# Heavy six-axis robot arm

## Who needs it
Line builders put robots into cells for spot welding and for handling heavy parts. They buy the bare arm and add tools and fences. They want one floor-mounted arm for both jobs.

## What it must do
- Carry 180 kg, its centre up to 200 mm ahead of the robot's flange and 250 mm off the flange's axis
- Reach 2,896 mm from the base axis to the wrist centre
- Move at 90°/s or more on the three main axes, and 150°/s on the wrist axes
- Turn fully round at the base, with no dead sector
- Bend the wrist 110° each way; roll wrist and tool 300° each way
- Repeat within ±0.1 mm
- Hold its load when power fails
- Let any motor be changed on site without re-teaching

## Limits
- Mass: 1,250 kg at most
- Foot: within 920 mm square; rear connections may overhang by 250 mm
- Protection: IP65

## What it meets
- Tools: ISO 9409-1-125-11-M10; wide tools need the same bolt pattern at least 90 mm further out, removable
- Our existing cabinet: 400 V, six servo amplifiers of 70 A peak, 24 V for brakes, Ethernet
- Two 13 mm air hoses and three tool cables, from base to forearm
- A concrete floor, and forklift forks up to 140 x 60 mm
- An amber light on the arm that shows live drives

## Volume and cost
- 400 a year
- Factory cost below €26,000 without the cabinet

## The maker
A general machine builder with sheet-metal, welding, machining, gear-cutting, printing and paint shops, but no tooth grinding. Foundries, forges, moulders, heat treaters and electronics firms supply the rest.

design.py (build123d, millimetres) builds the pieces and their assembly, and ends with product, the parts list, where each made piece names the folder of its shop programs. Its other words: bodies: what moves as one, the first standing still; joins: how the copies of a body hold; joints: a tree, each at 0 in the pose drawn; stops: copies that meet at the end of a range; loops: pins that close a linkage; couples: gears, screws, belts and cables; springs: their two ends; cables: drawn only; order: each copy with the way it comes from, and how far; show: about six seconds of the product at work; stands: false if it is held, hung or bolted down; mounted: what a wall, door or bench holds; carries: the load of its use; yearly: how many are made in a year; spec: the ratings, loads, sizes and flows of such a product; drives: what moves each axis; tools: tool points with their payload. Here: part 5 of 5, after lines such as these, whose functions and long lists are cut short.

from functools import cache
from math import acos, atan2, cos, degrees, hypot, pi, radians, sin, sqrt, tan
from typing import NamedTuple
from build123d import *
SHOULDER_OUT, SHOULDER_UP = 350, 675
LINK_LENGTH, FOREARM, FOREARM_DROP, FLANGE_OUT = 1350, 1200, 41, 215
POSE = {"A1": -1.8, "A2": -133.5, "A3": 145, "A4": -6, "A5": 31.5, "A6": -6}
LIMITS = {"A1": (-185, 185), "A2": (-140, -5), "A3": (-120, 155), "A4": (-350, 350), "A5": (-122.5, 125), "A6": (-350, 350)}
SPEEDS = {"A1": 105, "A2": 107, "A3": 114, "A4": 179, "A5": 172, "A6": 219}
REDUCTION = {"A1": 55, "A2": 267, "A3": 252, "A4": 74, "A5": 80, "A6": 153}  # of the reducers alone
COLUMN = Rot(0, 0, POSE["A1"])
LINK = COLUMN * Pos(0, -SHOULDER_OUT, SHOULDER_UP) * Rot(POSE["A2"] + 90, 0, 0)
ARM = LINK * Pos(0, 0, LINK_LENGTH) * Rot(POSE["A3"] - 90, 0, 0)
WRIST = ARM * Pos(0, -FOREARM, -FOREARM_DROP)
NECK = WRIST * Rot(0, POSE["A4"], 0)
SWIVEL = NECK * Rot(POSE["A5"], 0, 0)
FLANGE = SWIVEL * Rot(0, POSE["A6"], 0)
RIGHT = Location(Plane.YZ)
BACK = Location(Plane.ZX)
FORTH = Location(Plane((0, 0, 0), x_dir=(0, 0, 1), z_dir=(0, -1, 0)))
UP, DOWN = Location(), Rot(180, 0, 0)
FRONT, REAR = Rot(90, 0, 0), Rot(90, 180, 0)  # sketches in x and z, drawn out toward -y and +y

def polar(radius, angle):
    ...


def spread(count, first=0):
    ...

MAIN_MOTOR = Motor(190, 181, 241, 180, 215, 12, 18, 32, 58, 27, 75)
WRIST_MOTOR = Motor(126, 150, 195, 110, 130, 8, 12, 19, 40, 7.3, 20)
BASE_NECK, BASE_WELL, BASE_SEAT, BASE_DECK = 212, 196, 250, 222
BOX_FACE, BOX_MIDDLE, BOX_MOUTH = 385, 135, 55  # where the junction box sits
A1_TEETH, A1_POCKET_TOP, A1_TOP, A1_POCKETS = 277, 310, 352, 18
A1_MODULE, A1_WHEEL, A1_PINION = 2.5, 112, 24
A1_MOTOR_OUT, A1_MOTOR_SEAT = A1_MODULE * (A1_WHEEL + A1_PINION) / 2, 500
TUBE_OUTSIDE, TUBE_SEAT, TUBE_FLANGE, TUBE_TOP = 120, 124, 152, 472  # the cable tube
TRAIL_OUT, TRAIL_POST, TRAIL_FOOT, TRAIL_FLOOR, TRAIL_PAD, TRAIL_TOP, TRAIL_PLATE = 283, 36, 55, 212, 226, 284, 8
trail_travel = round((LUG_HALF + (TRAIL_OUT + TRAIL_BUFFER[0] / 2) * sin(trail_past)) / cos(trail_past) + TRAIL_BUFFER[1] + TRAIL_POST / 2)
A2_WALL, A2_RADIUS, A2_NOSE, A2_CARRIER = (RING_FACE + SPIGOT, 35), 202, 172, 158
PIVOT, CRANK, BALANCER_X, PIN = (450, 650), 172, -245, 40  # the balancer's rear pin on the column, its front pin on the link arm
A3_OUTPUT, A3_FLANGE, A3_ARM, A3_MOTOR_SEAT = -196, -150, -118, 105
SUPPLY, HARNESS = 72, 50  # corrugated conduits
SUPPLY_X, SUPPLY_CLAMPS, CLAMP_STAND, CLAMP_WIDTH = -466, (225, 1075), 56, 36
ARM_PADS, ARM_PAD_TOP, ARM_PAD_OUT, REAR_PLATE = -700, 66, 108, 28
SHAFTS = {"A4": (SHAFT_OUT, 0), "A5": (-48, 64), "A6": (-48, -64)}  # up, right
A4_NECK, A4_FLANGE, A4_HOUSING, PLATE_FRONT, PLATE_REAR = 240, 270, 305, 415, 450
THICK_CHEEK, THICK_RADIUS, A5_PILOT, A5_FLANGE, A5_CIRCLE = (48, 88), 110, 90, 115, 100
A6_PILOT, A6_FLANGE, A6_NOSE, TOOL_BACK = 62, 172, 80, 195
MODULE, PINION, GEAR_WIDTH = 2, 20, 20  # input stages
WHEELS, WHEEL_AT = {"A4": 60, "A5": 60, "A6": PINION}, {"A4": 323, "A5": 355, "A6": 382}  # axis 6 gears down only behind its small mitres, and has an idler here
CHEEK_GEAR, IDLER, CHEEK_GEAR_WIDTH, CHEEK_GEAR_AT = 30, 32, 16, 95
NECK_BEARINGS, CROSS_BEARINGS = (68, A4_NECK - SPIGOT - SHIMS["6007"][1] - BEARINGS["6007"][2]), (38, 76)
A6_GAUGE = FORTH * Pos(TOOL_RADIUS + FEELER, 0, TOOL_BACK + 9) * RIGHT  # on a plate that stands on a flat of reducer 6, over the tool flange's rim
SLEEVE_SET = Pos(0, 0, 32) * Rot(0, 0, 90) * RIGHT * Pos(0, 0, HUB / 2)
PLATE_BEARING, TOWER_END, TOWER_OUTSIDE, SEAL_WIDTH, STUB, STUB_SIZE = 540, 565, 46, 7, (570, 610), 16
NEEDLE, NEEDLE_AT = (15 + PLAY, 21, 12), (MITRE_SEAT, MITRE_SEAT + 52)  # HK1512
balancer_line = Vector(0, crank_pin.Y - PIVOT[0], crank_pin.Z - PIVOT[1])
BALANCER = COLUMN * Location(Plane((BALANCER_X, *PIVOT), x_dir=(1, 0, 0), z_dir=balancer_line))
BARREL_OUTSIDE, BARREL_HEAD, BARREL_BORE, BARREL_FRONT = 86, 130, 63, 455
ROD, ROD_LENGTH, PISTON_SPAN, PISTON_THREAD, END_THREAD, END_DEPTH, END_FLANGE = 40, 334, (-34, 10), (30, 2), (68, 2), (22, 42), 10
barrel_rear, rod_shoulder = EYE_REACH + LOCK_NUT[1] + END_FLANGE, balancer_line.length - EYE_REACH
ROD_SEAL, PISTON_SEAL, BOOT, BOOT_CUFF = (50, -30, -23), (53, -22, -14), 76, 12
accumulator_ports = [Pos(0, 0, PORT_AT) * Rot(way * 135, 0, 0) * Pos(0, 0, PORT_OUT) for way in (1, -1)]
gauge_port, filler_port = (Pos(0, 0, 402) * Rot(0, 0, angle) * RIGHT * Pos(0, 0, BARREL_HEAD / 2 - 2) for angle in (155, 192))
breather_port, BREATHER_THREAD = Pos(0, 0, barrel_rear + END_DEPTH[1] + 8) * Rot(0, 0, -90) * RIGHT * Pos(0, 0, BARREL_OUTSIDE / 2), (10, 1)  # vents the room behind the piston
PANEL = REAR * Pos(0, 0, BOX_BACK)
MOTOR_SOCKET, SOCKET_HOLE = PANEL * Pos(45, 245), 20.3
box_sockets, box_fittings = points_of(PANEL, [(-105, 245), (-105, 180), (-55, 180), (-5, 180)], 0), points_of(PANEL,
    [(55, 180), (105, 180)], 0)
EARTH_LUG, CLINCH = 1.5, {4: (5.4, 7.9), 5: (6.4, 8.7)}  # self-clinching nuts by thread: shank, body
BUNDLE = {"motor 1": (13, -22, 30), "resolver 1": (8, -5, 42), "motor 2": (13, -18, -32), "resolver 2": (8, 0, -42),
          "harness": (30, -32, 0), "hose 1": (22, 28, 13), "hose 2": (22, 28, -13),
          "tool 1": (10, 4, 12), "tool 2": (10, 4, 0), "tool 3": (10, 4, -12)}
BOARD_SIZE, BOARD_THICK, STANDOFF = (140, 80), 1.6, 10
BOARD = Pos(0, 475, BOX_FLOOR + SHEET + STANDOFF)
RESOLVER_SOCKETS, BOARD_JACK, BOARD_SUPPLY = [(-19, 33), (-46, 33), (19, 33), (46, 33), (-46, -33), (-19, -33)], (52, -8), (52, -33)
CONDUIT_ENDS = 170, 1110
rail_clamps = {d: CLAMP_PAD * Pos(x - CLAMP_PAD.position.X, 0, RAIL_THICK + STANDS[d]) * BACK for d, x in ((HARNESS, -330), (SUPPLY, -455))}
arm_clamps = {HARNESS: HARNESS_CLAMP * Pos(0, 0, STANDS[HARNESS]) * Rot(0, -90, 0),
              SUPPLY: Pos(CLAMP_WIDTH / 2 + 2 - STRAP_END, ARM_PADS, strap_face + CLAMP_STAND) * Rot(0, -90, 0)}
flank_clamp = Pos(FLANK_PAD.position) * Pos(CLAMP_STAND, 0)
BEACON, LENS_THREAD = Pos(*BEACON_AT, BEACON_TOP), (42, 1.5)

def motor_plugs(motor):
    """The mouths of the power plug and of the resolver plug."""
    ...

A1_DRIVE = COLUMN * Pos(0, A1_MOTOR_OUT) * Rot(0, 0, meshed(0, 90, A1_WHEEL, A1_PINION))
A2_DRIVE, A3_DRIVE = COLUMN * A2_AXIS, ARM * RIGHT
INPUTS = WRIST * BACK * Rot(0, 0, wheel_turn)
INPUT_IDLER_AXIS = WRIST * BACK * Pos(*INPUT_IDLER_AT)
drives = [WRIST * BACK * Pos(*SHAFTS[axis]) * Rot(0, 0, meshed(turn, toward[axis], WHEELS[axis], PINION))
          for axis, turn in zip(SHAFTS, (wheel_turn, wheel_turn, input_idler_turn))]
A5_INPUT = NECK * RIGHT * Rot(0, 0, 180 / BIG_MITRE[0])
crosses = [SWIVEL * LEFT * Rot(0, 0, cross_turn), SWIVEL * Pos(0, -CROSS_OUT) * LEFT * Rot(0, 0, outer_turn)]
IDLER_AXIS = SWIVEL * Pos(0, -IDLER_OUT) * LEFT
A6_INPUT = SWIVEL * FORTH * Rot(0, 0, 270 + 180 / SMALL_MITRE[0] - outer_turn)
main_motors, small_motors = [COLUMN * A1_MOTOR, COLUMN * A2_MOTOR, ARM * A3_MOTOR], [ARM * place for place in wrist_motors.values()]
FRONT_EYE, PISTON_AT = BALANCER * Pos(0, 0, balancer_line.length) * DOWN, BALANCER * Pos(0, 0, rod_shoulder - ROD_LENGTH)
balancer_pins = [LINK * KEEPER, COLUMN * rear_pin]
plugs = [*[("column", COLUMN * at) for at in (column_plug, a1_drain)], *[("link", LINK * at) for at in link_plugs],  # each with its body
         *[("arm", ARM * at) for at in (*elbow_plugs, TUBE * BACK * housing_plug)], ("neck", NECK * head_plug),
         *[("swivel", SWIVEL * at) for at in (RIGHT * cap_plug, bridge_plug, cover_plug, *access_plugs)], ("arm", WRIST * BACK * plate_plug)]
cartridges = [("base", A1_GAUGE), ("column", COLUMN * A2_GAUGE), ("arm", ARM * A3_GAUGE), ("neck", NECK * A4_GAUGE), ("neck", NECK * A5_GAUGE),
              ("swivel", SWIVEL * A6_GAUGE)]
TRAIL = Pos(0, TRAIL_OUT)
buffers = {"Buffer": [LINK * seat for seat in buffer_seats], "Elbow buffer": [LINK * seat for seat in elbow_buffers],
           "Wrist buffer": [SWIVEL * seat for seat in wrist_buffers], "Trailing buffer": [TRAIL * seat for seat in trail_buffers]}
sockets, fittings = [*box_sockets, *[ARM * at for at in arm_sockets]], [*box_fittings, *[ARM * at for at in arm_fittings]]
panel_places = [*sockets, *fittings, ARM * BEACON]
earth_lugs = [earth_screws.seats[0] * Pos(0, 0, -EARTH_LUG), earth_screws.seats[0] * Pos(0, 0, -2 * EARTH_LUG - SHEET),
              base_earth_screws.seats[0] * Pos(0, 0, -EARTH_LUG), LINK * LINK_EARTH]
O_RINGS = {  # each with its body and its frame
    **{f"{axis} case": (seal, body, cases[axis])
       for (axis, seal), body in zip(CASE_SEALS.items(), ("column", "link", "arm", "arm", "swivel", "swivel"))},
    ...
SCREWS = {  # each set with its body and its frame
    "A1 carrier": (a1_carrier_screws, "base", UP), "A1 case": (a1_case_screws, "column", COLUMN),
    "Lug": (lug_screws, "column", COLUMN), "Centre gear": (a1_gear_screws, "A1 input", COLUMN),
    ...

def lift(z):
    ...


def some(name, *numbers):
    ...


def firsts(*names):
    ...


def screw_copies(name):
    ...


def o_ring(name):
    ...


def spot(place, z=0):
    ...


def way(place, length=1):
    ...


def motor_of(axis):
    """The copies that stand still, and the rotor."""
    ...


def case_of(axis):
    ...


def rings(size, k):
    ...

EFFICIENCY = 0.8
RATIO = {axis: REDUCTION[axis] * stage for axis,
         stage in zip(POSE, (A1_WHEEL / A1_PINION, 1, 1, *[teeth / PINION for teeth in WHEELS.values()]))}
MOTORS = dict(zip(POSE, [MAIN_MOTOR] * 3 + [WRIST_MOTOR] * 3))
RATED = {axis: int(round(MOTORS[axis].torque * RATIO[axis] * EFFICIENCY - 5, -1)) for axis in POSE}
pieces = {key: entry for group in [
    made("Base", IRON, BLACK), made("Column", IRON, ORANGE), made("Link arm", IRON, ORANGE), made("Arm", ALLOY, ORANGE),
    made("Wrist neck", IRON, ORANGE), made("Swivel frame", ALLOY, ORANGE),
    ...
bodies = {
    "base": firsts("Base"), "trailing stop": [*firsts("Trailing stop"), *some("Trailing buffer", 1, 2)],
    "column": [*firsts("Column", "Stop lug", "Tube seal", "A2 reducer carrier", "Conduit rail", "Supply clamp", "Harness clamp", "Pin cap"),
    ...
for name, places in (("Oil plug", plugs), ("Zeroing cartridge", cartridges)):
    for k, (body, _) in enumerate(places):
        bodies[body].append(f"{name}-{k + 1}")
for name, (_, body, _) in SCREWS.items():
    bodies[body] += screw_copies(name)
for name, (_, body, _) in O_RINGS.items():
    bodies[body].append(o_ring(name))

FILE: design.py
# The grommet, the lip seals and the clinch nuts are pushed home like the bearing rings; the clinch nuts then lock in the sheet.
pressed = [("Outer ring 62201-1", "Idler-1"), ("Inner ring 62201-1", "Idler pin-1"), ("Tube seal-1", "Column-1"),
           ("Trunnion seal-1", "Wrist neck-1"), ("Outer ring 61810-1", "Wrist neck-1"), ("Inner ring 61810-1", "Trunnion-1"),
           ("Idler pin-1", "Swivel frame-1"), ("Rear pin-1", "Column-1"), ("Dowel-1", "Tool flange-1"),
           ("Input pin-1", "Bearing plate-1"), ("Elbow seal-1", "Arm-1"), ("Cable grommet-1", "Box frame-1"),
           ("Motor pinion-1", "Main motor rotor-1"), ("A4 wheel-1", "A4 reducer input-1"), ("A5 wheel-1", "Hollow shaft-1"),
           ("A6 wheel-1", "Centre shaft-1"), *zip(some("Cheek gear", 1, 2), some("Cross shaft", 1, 2)),
           *zip(some("Large mitre gear", 1, 2), ("Hollow shaft-1", "A5 reducer input-1")),
           *zip(some("Small mitre gear", 1, 2, 3, 4), ("Centre shaft-1", "Cross shaft-1", "Cross shaft-2", "A6 reducer input-1")),
           *zip(some("Torque pin", 1, 2), firsts("A5 reducer carrier", "A6 reducer carrier")),
           *zip(some("Inner ring 6202", 1, 2, 3, 4, 5), [*some("Cross shaft", 1, 1, 2, 2), "Centre shaft-1"]),
           *[pair for k in (1, 2) for pair in ((f"Inner ring 6001-{k}", "Input pin-1"), (f"Outer ring 6001-{k}", "Input idler-1"))],
           *[(f"{name}-{k}", "Hollow shaft-1") for name in ("Inner ring 6007", "Needle cup") for k in (1, 2)],
           *[(f"Inner ring {size}-{k}", f"A{k + 3} pinion shaft-1") for size in ("6003", "6004") for k in (1, 2, 3)],
           *[(f"{name}-{k}", "Bearing plate-1") for name in ("Bearing tower", "Outer ring 6004") for k in (1, 2, 3)],
           *[(f"{name}-{k}", f"Bearing tower-{k}") for name in ("Outer ring 6003", "Pinion seal") for k in (1, 2, 3)],
           *[(nut, "Box frame-1") for nut in some("Clinch nut M5", *range(1, 7))],
           *[(nut, "Box lid-1") for nut in some("Clinch nut M4", *range(1, 5))]]
snapped = [*[(f"Circlip 17-{k}", f"A{k + 3} pinion shaft-1") for k in (1, 2, 3)], ("Circlip 50-1", "A4 reducer input-1"),
           ("Circlip 30-1", "Hollow shaft-1"), *zip(some("Circlip 12", 1, 2), ("Idler pin-1", "Input pin-1")),
           *zip(some("Circlip 15", 1, 2, 3, 4), [*some("Cross shaft", 1, 2), *some("Centre shaft", 1, 1)]),
           *zip(some("Bore circlip", 1, 2, 3), firsts("Trunnion", "Swivel frame", "Bearing plate"))]
joins = [*[[*pair, "press"] for pair in pressed], *[[*pair, "snap"] for pair in snapped],
         *[[f"{hub}-{k}", f"Connecting tube-{k}", "weld"] for hub in ("Pinion hub", "Motor hub") for k in (1, 2, 3)],
         *[["Supply conduit-1", clamp, "clamp"] for clamp in some("Supply clamp", 2, 3)],
         *[[tape, "Box lid-1", "glue"] for tape in [*some("Foam tape", 1, 2), *some("Lid gasket", 1, 2)]]]


def hinge(name, on, place, z=0, moves=None, **more):
    return {"name": name, "type": "hinge", "on": on, "moves": moves or name, "at": spot(place, z), "axis": way(place), **more}


def balancer_length(a2):
    u, v = polar(CRANK, a2 + 90)
    return hypot(PIVOT[0] + SHOULDER_OUT - u, PIVOT[1] - SHOULDER_UP - v)


CHAIN = ("base", "column", "link", "arm", "neck", "swivel", "flange")
# The wrist is a differential: motor 5 turns with axes 4 and 5, motor 6 with axes 4, 5 and 6.
LINES = (("A4 rotor",), ("A5 cages", "A5 rotor"), ("A6 front cage", "A6 rear cage", "A6 rotor"))
IDLER_LINE, CENTRE_LINE = ("idler front cage", "idler rear cage", "input idler"), ("A4", "needles", "centre shaft")
SHARES = (("A4 input",), ("A4", "hollow shaft"), IDLER_LINE)
AXES = dict(zip(POSE, (lift(A1_TEETH), A2_DRIVE, A3_DRIVE, WRIST * BACK, NECK * RIGHT, SWIVEL * BACK)))
joints = [*[hinge(axis, on, AXES[axis], moves=moves, range=[round(limit - POSE[axis], 1) for limit in LIMITS[axis]])
            for axis, on, moves in zip(POSE, CHAIN, CHAIN[1:])],
          hinge("A1 input", "column", COLUMN, A1_TOP), hinge("A1 rotor", "column", A1_DRIVE, A1_MOTOR_SEAT),
          hinge("A2 rotor", "column", A2_DRIVE, A2_WALL[1]), hinge("A3 rotor", "arm", A3_DRIVE, A3_MOTOR_SEAT),
          hinge("A4 input", "arm", INPUTS, A4_HOUSING),
          *[hinge(name, on, drive, PLATE_BEARING) for drive, line in zip(drives, LINES) for on, name in zip(("arm", *line), line)],
          *[hinge(name, on, INPUT_IDLER_AXIS, WHEEL_AT["A6"]) for on, name in zip(("arm", *IDLER_LINE), IDLER_LINE)],
          hinge("hollow shaft", "neck", INPUTS, NECK_BEARINGS[0]), hinge("needles", "neck", INPUTS, NEEDLE_AT[0]),
          hinge("centre shaft", "needles", INPUTS, NEEDLE_AT[0]), hinge("A5 input", "neck", A5_INPUT, THICK_CHEEK[1]),
          *[hinge(name, "swivel", cross, CROSS_BEARINGS[0]) for name, cross in zip(("inner cross shaft", "outer cross shaft"), crosses)],
          hinge("idler", "swivel", IDLER_AXIS, CHEEK_GEAR_AT), hinge("A6 input", "swivel", A6_INPUT, A6_FLANGE),
          hinge("barrel", "column", BALANCER * RIGHT),
          {"name": "rod", "type": "slide", "on": "barrel", "moves": "rod", "at": spot(PISTON_AT), "axis": way(BALANCER),
           "range": [round(balancer_length(a2) - balancer_line.length + spare) for a2, spare in ((-90, -2), (LIMITS["A2"][1], 2))]},
          {"name": "trailing stop", "type": "slide", "on": "base", "moves": "trailing stop", "at": spot(TRAIL, TRAIL_FLOOR),
           "axis": way(RIGHT), "range": [-trail_travel, trail_travel]}]


def geared(follows, drive, ratio, *between):
    return {"follows": follows, "drive": drive, "ratio": ratio, "between": list(between)}


couples = [*[geared(f"{axis} {'rotor' if axis in ('A2', 'A3') else 'input'}", axis, -REDUCTION[axis], f"{axis} reducer input-1",
                    f"{axis} reducer {'case' if axis in ('A2', 'A5') else 'carrier'}-1") | {"unit": True} for axis in POSE],
           geared("A1 rotor", "A1 input", -A1_WHEEL / A1_PINION, "Motor pinion-1", "Centre gear-1"),
           geared("hollow shaft", "A5 input", -1, *some("Large mitre gear", 1, 2)),
           geared("outer cross shaft", "A6 input", -1, *some("Small mitre gear", 3, 4)),
           geared("idler", "outer cross shaft", -CHEEK_GEAR / IDLER, "Idler-1", "Cheek gear-2"),
           geared("inner cross shaft", "idler", -IDLER / CHEEK_GEAR, "Cheek gear-1", "Idler-1"),
           geared("centre shaft", "inner cross shaft", -1, *some("Small mitre gear", 1, 2)),
           geared("needles", "A5", 1, *some("Small mitre gear", 1, 2)),
           *[geared(name, share, -WHEELS["A6"] / PINION, "Input idler-1", "A6 wheel-1") for name, share in zip(IDLER_LINE, CENTRE_LINE)],
           *[geared(name, share, -WHEELS[axis] / PINION, f"{axis} pinion shaft-1", wheel)
             for axis, line, shares, wheel in zip(SHAFTS, LINES, SHARES, firsts("A4 wheel", "A5 wheel", "Input idler"))
             for name, share in zip(line, shares)]]


# The order of assembly: each piece comes from the +z side of the place that is named, or from the other if its travel is negative.
def put(copies, place=None, travel=0):
    return {"put": [copies] if isinstance(copies, str) else copies} | ({"from": way(place, 1 if travel > 0 else -1), "travel": abs(travel)}
        if travel else {})


def put_round(copies, *moves):
    return put(copies) | {"path": [way(*move) for move in moves]}


def fasten(name):
    screws, _, frame = SCREWS[name]
    return put(screw_copies(name), frame * screws.seats[0], screws.length + 2)


def fasten_from_both_sides(name, side):
    """Screws that something stands in front of: half of them come in from above the place side, half from below."""
    screws, _, frame = SCREWS[name]
    above = [(side.inverse() * frame * seat).position.Z > 0 for seat in screws.seats]
    return [put_round([copy for copy, up in zip(screw_copies(name), above) if up == half], (frame * screws.seats[0], screws.length + 2),
                      (side, 160 if half else -160)) for half in (True, False)]


def group(name, *steps):
    return {"group": name, "steps": list(steps)}


def reducer(axis):
    return [*case_of(axis), *firsts(f"{axis} reducer carrier", f"{axis} reducer input")]


def motor(axis):
    return [*motor_of(axis)[0], motor_of(axis)[1]]


def laid(name, travel):
    return put(o_ring(name), O_RINGS[name][2], travel)


def sealed_reducer(axis, *travels):
    """The steps that lay the O-rings in the case's groove and the carrier's."""
    return [put(reducer(axis)), *[laid(f"{axis} {part}", travel) for part, travel in zip(("case", "carrier"), travels)]]


def sealed_motor(axis, *steps):
    return group(f"{axis} motor", put(motor(axis)), laid(f"{axis} motor", -MOTORS[axis].shaft_length - 4), *steps)


def keyed(copy, shaft):
    return put(copy, shaft * RIGHT, 12)


def in_panel(copy, k):
    return [put(copy, panel_places[k - 1], 16), put(f"Panel nut-{k}", panel_places[k - 1], -12)]


def buffer_steps(name):
    return [put(f"{name}-{k + 1}", seat, 18) for k, seat in enumerate(buffers[name])]


def plug_steps(*numbers):
    return [put(f"Oil plug-{k}", plugs[k - 1][1], 18) for k in numbers]

def pinion_steps(k):
    drive = drives[k - 1]
    return [put(f"Bearing tower-{k}", drive, 36), group(f"pinion {k}", put(f"A{k + 3} pinion shaft-1"), put(rings("6004", k), drive, 210)),
            put(f"@pinion {k}", drive, -210), put(rings("6003", k), drive, 75), put(f"Circlip 17-{k}", drive, 65),
            put(f"Pinion seal-{k}", drive, 55), keyed(f"Stub key-{k}", drive)]


def connecting_steps(k):
    drive = drives[k - 1]
    return [group(f"connecting shaft {k}", put(f"Connecting tube-{k}"), put(f"Pinion hub-{k}", drive, -15),
                  put(f"Motor hub-{k}", drive, 15)), put(f"@connecting shaft {k}", drive, 860),
            sealed_motor(f"A{k + 3}", laid(f"A{k + 3} float", -WRIST_MOTOR.shaft_length - 2)), put(f"@A{k + 3} motor", drive, 45)]


def cross_steps(k):
    cross = crosses[k - 1]
    return [group(f"cross shaft {k}", put(f"Cross shaft-{k}"), put(rings("6202", 2 * k - 1), cross, -38),
                  put(rings("6202", 2 * k), cross, 42), *[keyed(key, cross) for key in some("Key 5", 2 * k + 1, 2 * k + 2)]),
            put(f"@cross shaft {k}", cross, 95), put(f"Shim 35-{k}", cross, 30), put(f"Bore circlip-{k}", cross, 30)]


SIDE = NECK * RIGHT
order = [
    put("Base-1"), group("cable tube", put("Cable tube-1"), laid("cable tube", 245)), put("@cable tube", UP, -270), fasten("Tube"),
    put("Trailing stop-1", UP, 20), put("Stop plate-1", UP, 60), fasten("Stop plate"), *buffer_steps("Trailing buffer"),
    group("column casting", put("Column-1"), put("Rear pin-1", balancer_pins[1], 70),
          put_round("Zeroing cartridge-2", (cartridges[1][1], 18), (A2_DRIVE, -200))),
    group("column", *sealed_reducer("A1", 62, -6), put("Centre gear-1", UP, 12), fasten("Centre gear"), put("@column casting", UP, 90),
          fasten("A1 case"), put("Stop lug-1", UP, -40), fasten("Lug"), *plug_steps(1, 2)),
    put("@column", UP, 240), fasten("A1 carrier"), put("Tube seal-1", UP, 30),
    sealed_motor("A1", put("Motor pinion-1", UP, -62), put("Pinion cap-1", UP, -14), fasten("Pinion")), put("@A1 motor", UP, 360),
    fasten("A1 motor"),
    group("A2 reducer", *sealed_reducer("A2", -14, 22)),
    group("link", put("Link arm-1"), put("@A2 reducer", A2_DRIVE, 20), fasten("A2 case"), put("Buffer holder-1", A2_DRIVE, 90),
          fasten("Holder"), *buffer_steps("Buffer"), *buffer_steps("Elbow buffer")),
    put("@link", A2_DRIVE, -120), fasten("A2 carrier"),
    sealed_motor("A2"), put("@A2 motor", A2_DRIVE, 260), fasten("A2 motor"),
    group("A3 reducer", *sealed_reducer("A3", 36, -6)),
    group("arm", put("Arm-1"), put("Elbow seal-1", A3_DRIVE, -32), put("@A3 reducer", A3_DRIVE, -40), fasten("A3 case")),
    put("@arm", A3_DRIVE, 60), fasten("A3 carrier"),
    group("elbow shaft", put("Elbow shaft-1"), keyed("Key 10-1", A3_DRIVE), keyed("Key 10-2", A3_DRIVE),
          put("Elbow sleeve-1", A3_DRIVE, 32), put("Set screw-1", A3_DRIVE * SLEEVE_SET, 12)),
    put("@elbow shaft", A3_DRIVE, 270), sealed_motor("A3"), put("@A3 motor", A3_DRIVE, 65), fasten("A3 motor"),
    group("hollow shaft", put("Hollow shaft-1"), put(["Needle cup-2", "Needles-2"], INPUTS, -68),
          put(["Needle cup-1", "Needles-1"], INPUTS, -14), put(rings("6007", 1), INPUTS, -45), put(rings("6007", 2), INPUTS, 165),
          keyed("Key 8-1", INPUTS)),
    group("centre shaft", put("Centre shaft-1"), put(rings("6202", 5), INPUTS, 14), keyed("Key 5-2", INPUTS)),
    group("input idler", put("Input idler-1"), put(rings("6001", 1), INPUTS, -10), put(rings("6001", 2), INPUTS, 10)),
    group("bearing plate", put("Bearing plate-1"), laid("plate front", -8), laid("plate rear", 14), put("Input pin-1", INPUTS, -24),
          put("Shim 35-3", INPUTS, -20), put("@centre shaft", INPUTS, -20), put("Bore circlip-3", INPUTS, -400),
          put("A6 wheel-1", INPUTS, -400), put("Circlip 15-4", INPUTS, -372), *pinion_steps(1), *pinion_steps(2), *pinion_steps(3),
          put("@input idler", INPUTS, -30), put("Circlip 12-2", INPUTS, -6)),
    group("A4 reducer", *sealed_reducer("A4", 44, -8), put("A4 wheel-1", INPUTS, 66), put("Circlip 50-1", INPUTS, 40)),
    group("neck", put("Wrist neck-1"), put(rings("61810", 1), SIDE, -22), put("Trunnion seal-1", SIDE, -12),
          put("Wave washer-1", INPUTS, 180), put("@hollow shaft", INPUTS, 205), put("Shim 62-1", INPUTS, 150),
          put_round("Large mitre gear-1", (INPUTS, -30), (SIDE, 85)),
          put("@A4 reducer", INPUTS, 155), *fasten_from_both_sides("Neck", NECK),
          keyed("Key 8-2", INPUTS), put("A5 wheel-1", INPUTS, 34),
          put("Circlip 30-1", INPUTS, 8), put("Gear housing-1", INPUTS, 120), put("@bearing plate", INPUTS, 410), fasten("Wrist"),
          put_round("Circlip 15-3", (INPUTS, -28), (SIDE, 70)), put_round("Key 5-1", (SIDE, 4), (INPUTS, -26), (SIDE, 50)),
          put_round("Small mitre gear-1", (INPUTS, -26), (SIDE, 75)), *plug_steps(14)),
    put("@neck", INPUTS, -190), fasten("A4 case"), *connecting_steps(1), *connecting_steps(2), *connecting_steps(3), fasten("Wrist motor"),
    group("swivel", put("Swivel frame-1"), put("Idler pin-1", IDLER_AXIS, 32), *cross_steps(2), *buffer_steps("Wrist buffer"),
          put_round("Small mitre gear-3", (crosses[1], -26), (A6_INPUT, 55))), put("@swivel", A6_INPUT, 260),
    group("A5 reducer", *sealed_reducer("A5", 12, -10), put("Large mitre gear-2", SIDE, -32), put("Torque pin-1", SIDE, -12)),
    # The head's screws are set in from the sides, and driven straight through the two plug holes in the thin cheek.
    put("@A5 reducer", SIDE, 70), *fasten_from_both_sides("Head", SWIVEL),
    # The trunnion lines the fork up with the head before the case of reducer 5 is screwed fast.
    group("trunnion", put("Trunnion-1"), laid("trunnion", -40), *cross_steps(1), put("Small mitre gear-2", crosses[0], -26)),
    put("@trunnion", SIDE, -95), fasten("Trunnion"), fasten("A5 case"), *plug_steps(12, 13),
    group("idler", put("Idler-1"), put(rings("62201", 1), SIDE, -16)), put("@idler", SIDE, -24), put("Circlip 12-1", SIDE, -8),
    put(some("Cheek gear", 1, 2), SIDE, -30), put(some("Circlip 15", 1, 2), SIDE, -8),
    group("gear cover", put("Gear cover-1"), put("Cover O-ring-1", SIDE, 5)), put("@gear cover", SIDE, -20), fasten("Cover"),
    put("Round cap-1", SIDE, 35), fasten("Cap"),
    group("A6 reducer", *sealed_reducer("A6", -18), put("Small mitre gear-4", A6_INPUT, -26)), put("@A6 reducer", A6_INPUT, 20),
    fasten("A6 case"), put("Zeroing plate-1", SWIVEL * A6_GAUGE, 20), fasten("Zeroing plate"),
    put("Torque pin-2", A6_INPUT, 12), put("Tool flange-1", A6_INPUT, 12), fasten("Flange"), put("Dowel-1", A6_INPUT, 14), put("Adapter-1", A6_INPUT, 16),
    *[put_round(copy, (A6_INPUT, 36), (FLANGE * FORTH * Rot(0, 0, angle) * RIGHT, 30))
      for copy, angle in zip(screw_copies("Adapter"), spread(12)[1:])],
    group("barrel end", put("Barrel end-1"), put("End O-ring-1", BALANCER, 12), put("Lock nut-1", BALANCER, -52)),
    group("gland", put("Gland-1"), put("Back-up ring-1", BALANCER, -14), put("End O-ring-2", BALANCER, -12), put("Rod seal-1", BALANCER, -24)),
    group("piston", put("Piston-1"), put("Piston seal-1", BALANCER, -28), laid("piston", 8), put("Piston rod-1", BALANCER, 48)),
    group("balancer", put("Barrel-1"), put("@piston", BALANCER, 260), put("@barrel end", BALANCER, -46), put("@gland", BALANCER, 215),
          put("Bellows-1", BALANCER, 160),
          put(["Rod end-1", "Rod end ring-1"], BALANCER, 40), put(["Rod end-2", "Rod end ring-2"], BALANCER, -40),
          *[put(f"Accumulator-{k + 1}", BALANCER * port, 16) for k, port in enumerate(accumulator_ports)],
          put(firsts("Gauge", "Gauge dial"), BALANCER * gauge_port, 16), put("Filling valve-1", BALANCER * filler_port, 18),
          put("Breather-1", BALANCER * breather_port, 12)),
    put("Earth lug-4", earth_lugs[3], 10), fasten("Link earth"),
    # The balancer is slid onto its rear pin, and its front eye is swung up into the fork.
    put("@balancer", A2_DRIVE, -250) | {"turn": {"at": spot(BALANCER), "axis": way(A2_DRIVE), "angle": 10}},
    put("Front pin-1", balancer_pins[0], 135), put("Keeper plate-1", balancer_pins[0], 10),
    put("Pin cap-1", balancer_pins[1], 10), fasten("Keeper"), fasten("Front pin"), fasten("Rear pin"),
    put("Conduit rail-1", A2_DRIVE, -60), fasten("Rail"), put("Harness clamp-1", UP, 10), fasten("Rail harness"),
    *plug_steps(*range(3, 12)),
    *[put(f"Zeroing cartridge-{k + 1}", place, 18) for k, (body, place) in enumerate(cartridges) if body != "column"], put("Vent-1", ARM, 16),
    group("box frame", put("Box frame-1"), put(some("Clinch nut M5", *range(1, 7)), PANEL, -4), put("Cable grommet-1", PANEL, 30),
          put(some("Standoff", 1, 2, 3, 4, 5, 6), UP, 10), put("Resolver board-1", UP, 10),
          put_round(screw_copies("Board"), (UP, 30), (PANEL, 150))), put("@box frame", PANEL, 92), fasten("Box"),
    put("Earth lug-3", PANEL, 10), fasten("Base earth"),
    group("box lid", put("Box lid-1"), put(some("Clinch nut M4", *range(1, 5)), PANEL, -4), put("Foam tape-1", RIGHT, 10),
          put("Foam tape-2", RIGHT, -10), put(some("Lid gasket", 1, 2), PANEL, -10), put("Motor socket-1", PANEL, 24), fasten("Socket"), put("Earth lug-1", PANEL, 10),
          fasten("Earth"), put("Earth lug-2", PANEL, -14), put("Earth nut-1", PANEL, -14),
          *[step for k in (1, 2, 3, 4) for step in in_panel(f"Angled socket-{k}", k)],
          *[step for k in (1, 2) for step in in_panel(f"Angled fitting-{k}", k + 7)]), put("@box lid", PANEL, 180), fasten("Lid"),
    put("Supply clamp-1", UP, 10), fasten("Rail supply"), put("Supply clamp-5", A2_DRIVE, 10), fasten("Flank clamp"),
    group("conduit", put("Supply conduit-1"), put("Supply clamp-2", LINK, -150), put("Supply clamp-3", LINK, 60)),
    put("@conduit", A2_DRIVE, -30), fasten("Link clamp"),
    group("strap", put("Supply strap-1"), put("Supply clamp-4", ARM, 10), fasten("Arm supply"), put(some("Clamp nut", 1, 2), ARM, -12)),
    put("@strap", ARM, 30), fasten("Strap"),
    group("connector plate", put("Connector plate-1"), *[step for k in (1, 2, 3) for step in in_panel(f"Socket-{k}", k + 4)],
          *[step for k in (1, 2) for step in in_panel(f"Hose fitting-{k}", k + 9)]),
    put("@connector plate", ARM, 30), fasten("Plate"), put("Harness clamp-2", ARM, 10), fasten("Arm harness"),
    put("Beacon plate-1", ARM, 30), fasten("Beacon plate"), put("Beacon post-1", ARM, 10), fasten("Post"), *in_panel("Beacon base-1", 12),
    put("Beacon lens-1", ARM, 14)]


FRAMES = dict(zip(CHAIN, (UP, COLUMN, LINK, ARM)))
X, Y, Z = (1, 0, 0), (0, 1, 0), (0, 0, 1)


def run(body, *points):
    """Points of a cable in the frame of a link, each with its direction."""
    return [[body, spot(FRAMES[body] * Pos(*at)), way(FRAMES[body] * Location(Plane((0, 0, 0), z_dir=heading)))] for at, heading in points]


def leaves(body, place, z=0, heading=1):
    return [[body, spot(place, z), way(place, heading)]]


def enters(body, place, z=0):
    return leaves(body, place, z, -1)


def through_axis_1(line):
    _, x, y = BUNDLE[line]
    return run("base", ((x, 400, BOX_MIDDLE + y), (0, -1, 0)), ((x, 120, BOX_MIDDLE + y), (0, -1, 0)),
               ((x, y, BASE_DECK), Z)) + run("column", ((x, y, TUBE_TOP + 6), Z))


def into_harness():
    return through_axis_1("harness")[:1]


def cable(d, finish, *runs):
    return {"d": d, "finish": finish, "through": [point for part in runs for point in part]}


def clamped(body, place, heading=1):
    return [point for side in (-1, 1) for point in leaves(body, place, side * heading * CLAMP_WIDTH / 2, heading)]


def motor_leads(k, plug):
    return enters("column" if k < 2 else "arm", [*main_motors, *small_motors][k] * motor_plugs(MAIN_MOTOR if k < 3 else WRIST_MOTOR)[plug])


def from_motor_socket(u):
    return enters("base", MOTOR_SOCKET * Pos(u, 0), -20)


def from_lug(body, k, heading=1):
    return leaves(body, earth_lugs[k - 1] * Pos(0, -26, EARTH_LUG / 2) * FRONT, 0, heading)


def from_board(axis):
    return leaves("base", BOARD * Pos(*RESOLVER_SOCKETS[axis - 1]), 12)


def from_harness(u, v):
    return leaves("arm", ARM * arm_clamps[HARNESS] * Pos(u, v), -CLAMP_WIDTH / 2, -1)


def from_supply(u, v):
    return leaves("arm", ARM * arm_clamps[SUPPLY] * Pos(u, v), -CLAMP_WIDTH / 2, -1)


# Supply, all from the control cabinet, which is left out with its amplifiers, brake outputs and two-channel stop circuit:
# - 400 V three-phase from six amplifiers: motor socket, 70 A a contact.
#   Motors 1 to 3 give 1.2 N m an ampere: 22.5 A rated and 62.5 A peak, on 4 x 4 mm2. At full speed, 4,790 rpm, they induce 350 V.
#   Motors 4 to 6 give 0.85 N m an ampere: 8.6 A rated and 23.5 A peak, on 4 x 1.5 mm2. At full speed, 6,880 rpm, they induce 350 V.
#   Their 5.5 and 2.5 kW are the mean that they bear over a cycle; within a move, rated torque at full speed is 13.5 and 5.3 kW.
# - 24 V, 6 A for the six brakes (1 A each), two cores in each motor cable; the stop circuit takes it away with the drive power.
# - 24 V, 1 A through Angled socket-1 for the resolver board, which excites and reads the six resolvers and winding sensors over the 8 mm cables
#   and answers by Ethernet in the same cable.
# - 24 V, 0.1 A for the beacon, in the harness.
# - The contact in the balancer's gauge, by the harness and Angled socket-1, to the stop circuit, which it opens below 150 bar.
# - Earth: 16 mm2 from the cabinet to the stud in the lid, and on to the motor socket, the base and the link arm. Column and arm have it
#   from the earth cores of their motors.
# - The fuses and the motors' overload protection are in the cabinet; the board has a 1 A fuse of its own.
# - The tool's lines, two air hoses and three cables, pass from the box to the connector plate on the forearm.
# The cables of motors 3 to 6, of the beacon, of the balancer's gauge and of the link arm's earth run as one harness, in a conduit from the column to the arm.
POWER, SIGNAL, HOSE, PLASTIC, EARTH = "#202124 rubber", "#74787c plastic", "#1d4690 plastic", "black plastic", "#9db82a plastic"
cables = [
    cable(BUNDLE["motor 1"][0], POWER, from_motor_socket(-30), through_axis_1("motor 1"),
          run("column", ((-80, 45, 590), (-0.5, 0.2, 1)), ((-105, 78, 668), Z)), motor_leads(0, 0)),
    cable(BUNDLE["resolver 1"][0], SIGNAL, from_board(1), through_axis_1("resolver 1"), run("column", ((-45, 50, 600), (-0.4, 0, 1)), ((-82, 62, 700), Z)),
          motor_leads(0, 1)),
    cable(BUNDLE["motor 2"][0], POWER, from_motor_socket(30), through_axis_1("motor 2"),
          run("column", ((70, -100, 535), (1, -1, 0)), ((185, -215, 545), (1, -0.8, 0.2))), motor_leads(1, 0)),
    cable(BUNDLE["resolver 2"][0], SIGNAL, from_board(2), through_axis_1("resolver 2"),
          run("column", ((80, -90, 520), (1, -1, 0)), ((200, -195, 545), (1, -0.7, 0.1))), motor_leads(1, 1)),
    cable(BUNDLE["harness"][0], POWER, from_motor_socket(0), through_axis_1("harness"),
          run("column", ((-100, 45, 545), (-0.7, 1, 0)), ((-126, 130, 545), Y), ((-126, 230, 545), Y))),
    *[cable(8, SIGNAL, from_board(axis), into_harness()) for axis in (3, 4, 5, 6)],
    cable(8, "green plastic", leaves("base", BOARD * Pos(BOARD_SIZE[0] / 2, BOARD_JACK[1] + 4, 8) * RIGHT),
          leaves("base", box_sockets[0], -12)),
    cable(5, SIGNAL, leaves("base", BOARD * Pos(*BOARD_SUPPLY), 12), leaves("base", box_sockets[0], -12)),
    cable(5, SIGNAL, enters("base", box_sockets[0], -12), into_harness()),
    cable(5, SIGNAL, run("column", ((-215, 365, 540), (-1, 0.6, 0.3)), ((-322, 450, 650), (0, -0.8, 0.6))),  # past the balancer's rear pin
          leaves("barrel", BALANCER * Pos(-77, 20, 200)), enters("barrel", BALANCER * gauge_port * Pos(0, -31.5, 22) * FRONT)),
    cable(7, EARTH, from_motor_socket(48), run("base", ((-125, 520, 150), (0, 0, -1)), ((-130, 525, 75), (0.3, 0.3, -1))),
          from_lug("base", 2, -1)),
    cable(7, EARTH, from_lug("base", 2), run("base", ((-100, 470, 72), (0, -1, 0))), from_lug("base", 3, -1)),
    cable(7, EARTH, from_lug("base", 3), run("base", ((-50, 430, 95), (1, 0, 0.5))), into_harness()),
    cable(7, EARTH, run("link", ((-305, -35, 220), (0.4, 0, -1))), from_lug("link", 4, -1)),
    cable(HARNESS, PLASTIC, run("column", ((-126, 230, 545), Y), ((-215, 365, 540), (-1, 0.2, -0.1)),
                                ((-338, 230, 500), (-0.2, -1, -0.1))), clamped("column", COLUMN * rail_clamps[HARNESS], -1),
          run("column", ((-348, -200, 452), (-0.1, -1, 0)), ((-354, -385, 560), (0.1, -0.5, 1))),
          run("link", ((-320, -55, 60), (0.1, 0.1, 1)), ((-295, -20, 450), Z), ((-282, 0, 1140), Z), ((-345, -5, 1330), (-0.7, -0.2, 1))),
          run("arm", ((-388, -150, 112), (0.1, -1, 0.6)), ((-260, -305, 160), (1, -0.25, 0))),
          clamped("arm", ARM * arm_clamps[HARNESS], -1)),
    cable(13, POWER, from_harness(-8, -10),
          run("arm", ((150, -215, 145), (1, 1, -0.2)), ((290, 130, 60), (0.1, 0.5, -1)), ((301, 135, -90), (0, -0.2, -1))),
          motor_leads(2, 0)),
    cable(8, SIGNAL, from_harness(-14, 4),
          run("arm", ((170, -210, 135), (1, 1, -0.2)), ((330, 120, 70), (0.1, 0.5, -1)), ((337, 125, -85), (0, -0.2, -1))),
          motor_leads(2, 1)),
    *[cable(d, finish, from_harness(4 + 9 * plug, -12),
            run("arm", ((110 + 10 * plug, -220, 172), (0.5, 1, 0)), ((128 + 12 * plug, 100, 175), Y),
                ((-20, 300 + 20 * plug, 150), (-1, 0.3, 0)), ((-90, 360 + 30 * plug, 125), (0, 1, -0.3))), motor_leads(3, plug))
      for plug, d, finish in ((0, 10, POWER), (1, 8, SIGNAL))],
    *[cable(d, finish, from_harness(9 * plug - 2, 2 + 5 * k),
            run("arm", ((120 + 10 * plug, -250 - 12 * k, 155), (0.6, 1, -0.2)), ((146 + 12 * plug, 60, 132 + 12 * k), Y),
                ((160 + 12 * k, 290 + 20 * plug, -20), (0, 0.6, -1)),
                                                                ((165 + 10 * k, 380 + 21 * plug, -150 - 50 * k), (-0.4 - k, 0, -1)),
                                                                *[((20, 380 + 21 * plug, -200), (-1, 0, 0.3))] * k),
                                                                motor_leads(4 + k, plug))
      for k in (0, 1) for plug, d, finish in ((0, 10, POWER), (1, 8, SIGNAL))],
    cable(6, POWER, from_harness(16, 0), run("arm", ((70, -230, 185), (0.2, 1, 0.1)), ((78, 30, 215), (0, 1, 0.4))),
          leaves("arm", ARM * BEACON, -12)),
    *[cable(d, HOSE if "hose" in line else SIGNAL, enters("base", place, -12), through_axis_1(line), run("column", ((x, y, 560), Z)))
      for place, (line, (d, x, y)) in zip(box_fittings + box_sockets[1:], list(BUNDLE.items())[5:])],
    cable(SUPPLY, PLASTIC, run("column", ((18, -2, 550), Z), ((16, -20, 740), (0.1, -0.1, 1)), ((100, -5, 848), (1, 0.6, 0))),
          clamped("column", COLUMN * flank_clamp, -1),
          run("column", ((215, 230, 525), (-0.1, 1, -0.2)), ((90, 570, 500), (-0.7, 1, 0)), ((-200, 665, 500), (-1, 0, 0)),
              ((-455, 380, 516), (0, -1, 0))), clamped("column", COLUMN * rail_clamps[SUPPLY], -1),
          run("column", ((-462, -220, 512), (0, -1, 0.1)), ((-468, -335, 620), Z)), run("link", ((SUPPLY_X, 0, CONDUIT_ENDS[0]), Z))),
    cable(SUPPLY, PLASTIC, run("link", ((SUPPLY_X, 0, CONDUIT_ENDS[1]), Z), ((-488, 10, 1335), (-0.15, -0.15, 1))),
          run("arm", ((-490, -215, 148), (0.1, -1, 0.3)), ((-400, -560, 180), (0.8, -1, -0.1))),
          clamped("arm", ARM * arm_clamps[SUPPLY], -1)),
    *[cable(22, HOSE, from_supply(-14, 14 * side),
            run("arm", ((20, ARM_PADS + 25 * side, 128 - 10 * side), X), ((112, ARM_PADS + 44 * side, 112 - 4 * side), (1, 0, -0.7))),
            enters("arm", place, 44)) for side, place in zip((-1, 1), fittings[2:])],
    *[cable(11, SIGNAL, from_supply(14, 14 * side),
            run("arm", ((35 + 15 * side, ARM_PADS + 25 * side, 168 + 4 * side), X), ((150, ARM_PADS + 44 * side, 135), (1, 0, -1))),
            enters("arm", place, 50)) for side, place in zip((-1, 0, 1), sockets[4:])]]

product = {
    "name": "Six-axis floor robot, 180 kg payload, 2.9 m reach", "yearly": 400,
    "pieces": pieces, "bodies": bodies, "joins": joins, "joints": joints, "couples": couples, "order": order, "cables": cables,
    # From 165 degrees on, either way, the lug of axis 1 pushes the trailing stop along its slide; at 186 the slot ends and a buffer gives.
    "stops": [{"joint": "trailing stop", "at": end, "between": ["Trailing stop-1", "Base-1"]} for end in (-trail_travel, trail_travel)],
    "loops": [{"between": ["rod", "link"], "at": spot(FRONT_EYE), "axis": way(A2_DRIVE)}],
    "springs": [{"copy": "Bellows-1", "from": ["barrel", spot(BALANCER, BARREL_FRONT + END_FLANGE)],
                 "to": ["rod", spot(BALANCER, rod_shoulder + BOOT_CUFF)]}],
    # Motor 6 turns with axis 4 as well as with axis 5
    "drives": [{"joint": axis, "by": [motor_of(axis)[0][0], motor_of(axis)[1]], "rated": RATED[axis],
                "peak": int(MOTORS[axis].peak * RATIO[axis] * EFFICIENCY), "speed": SPEEDS[axis], "brake": True}
               | {"A5": {"with": "A4"}, "A6": {"with": "A5"}}.get(axis, {}) for axis in POSE],
    "tools": [{"on": "Tool flange-1", "at": spot(FLANGE * FORTH, FLANGE_OUT), "payload_kg": 180}],
    "show": [{"move": {"A1": 50, "A2": 50, "A3": -50, "A5": 40}, "seconds": 1.4},
             {"move": {"A1": 60, "A2": 95, "A3": -75, "A5": 28, "A6": 90}, "seconds": 1.1},
             {"move": {"A1": 0, "A2": 45, "A3": -85, "A4": 120, "A5": -60}, "seconds": 1.3},
             {"move": {"A1": -65, "A2": 85, "A3": -65, "A4": 6, "A5": 28, "A6": -180}, "seconds": 1.3},
             {"move": {axis: 0 for axis in POSE}, "seconds": 1.4}],
    "carries": [{"on": ["Tool flange-1"], "newtons": 1770}],
    "stands": False, "mounted": ["Base-1"],
    "spec": {"grams": 1106000, "volts": 400, "ip": 65, "mates": [["Tool flange-1", "PCD 125"]], "loads": [{"in": "Barrel-1", "bar": 250}]}}
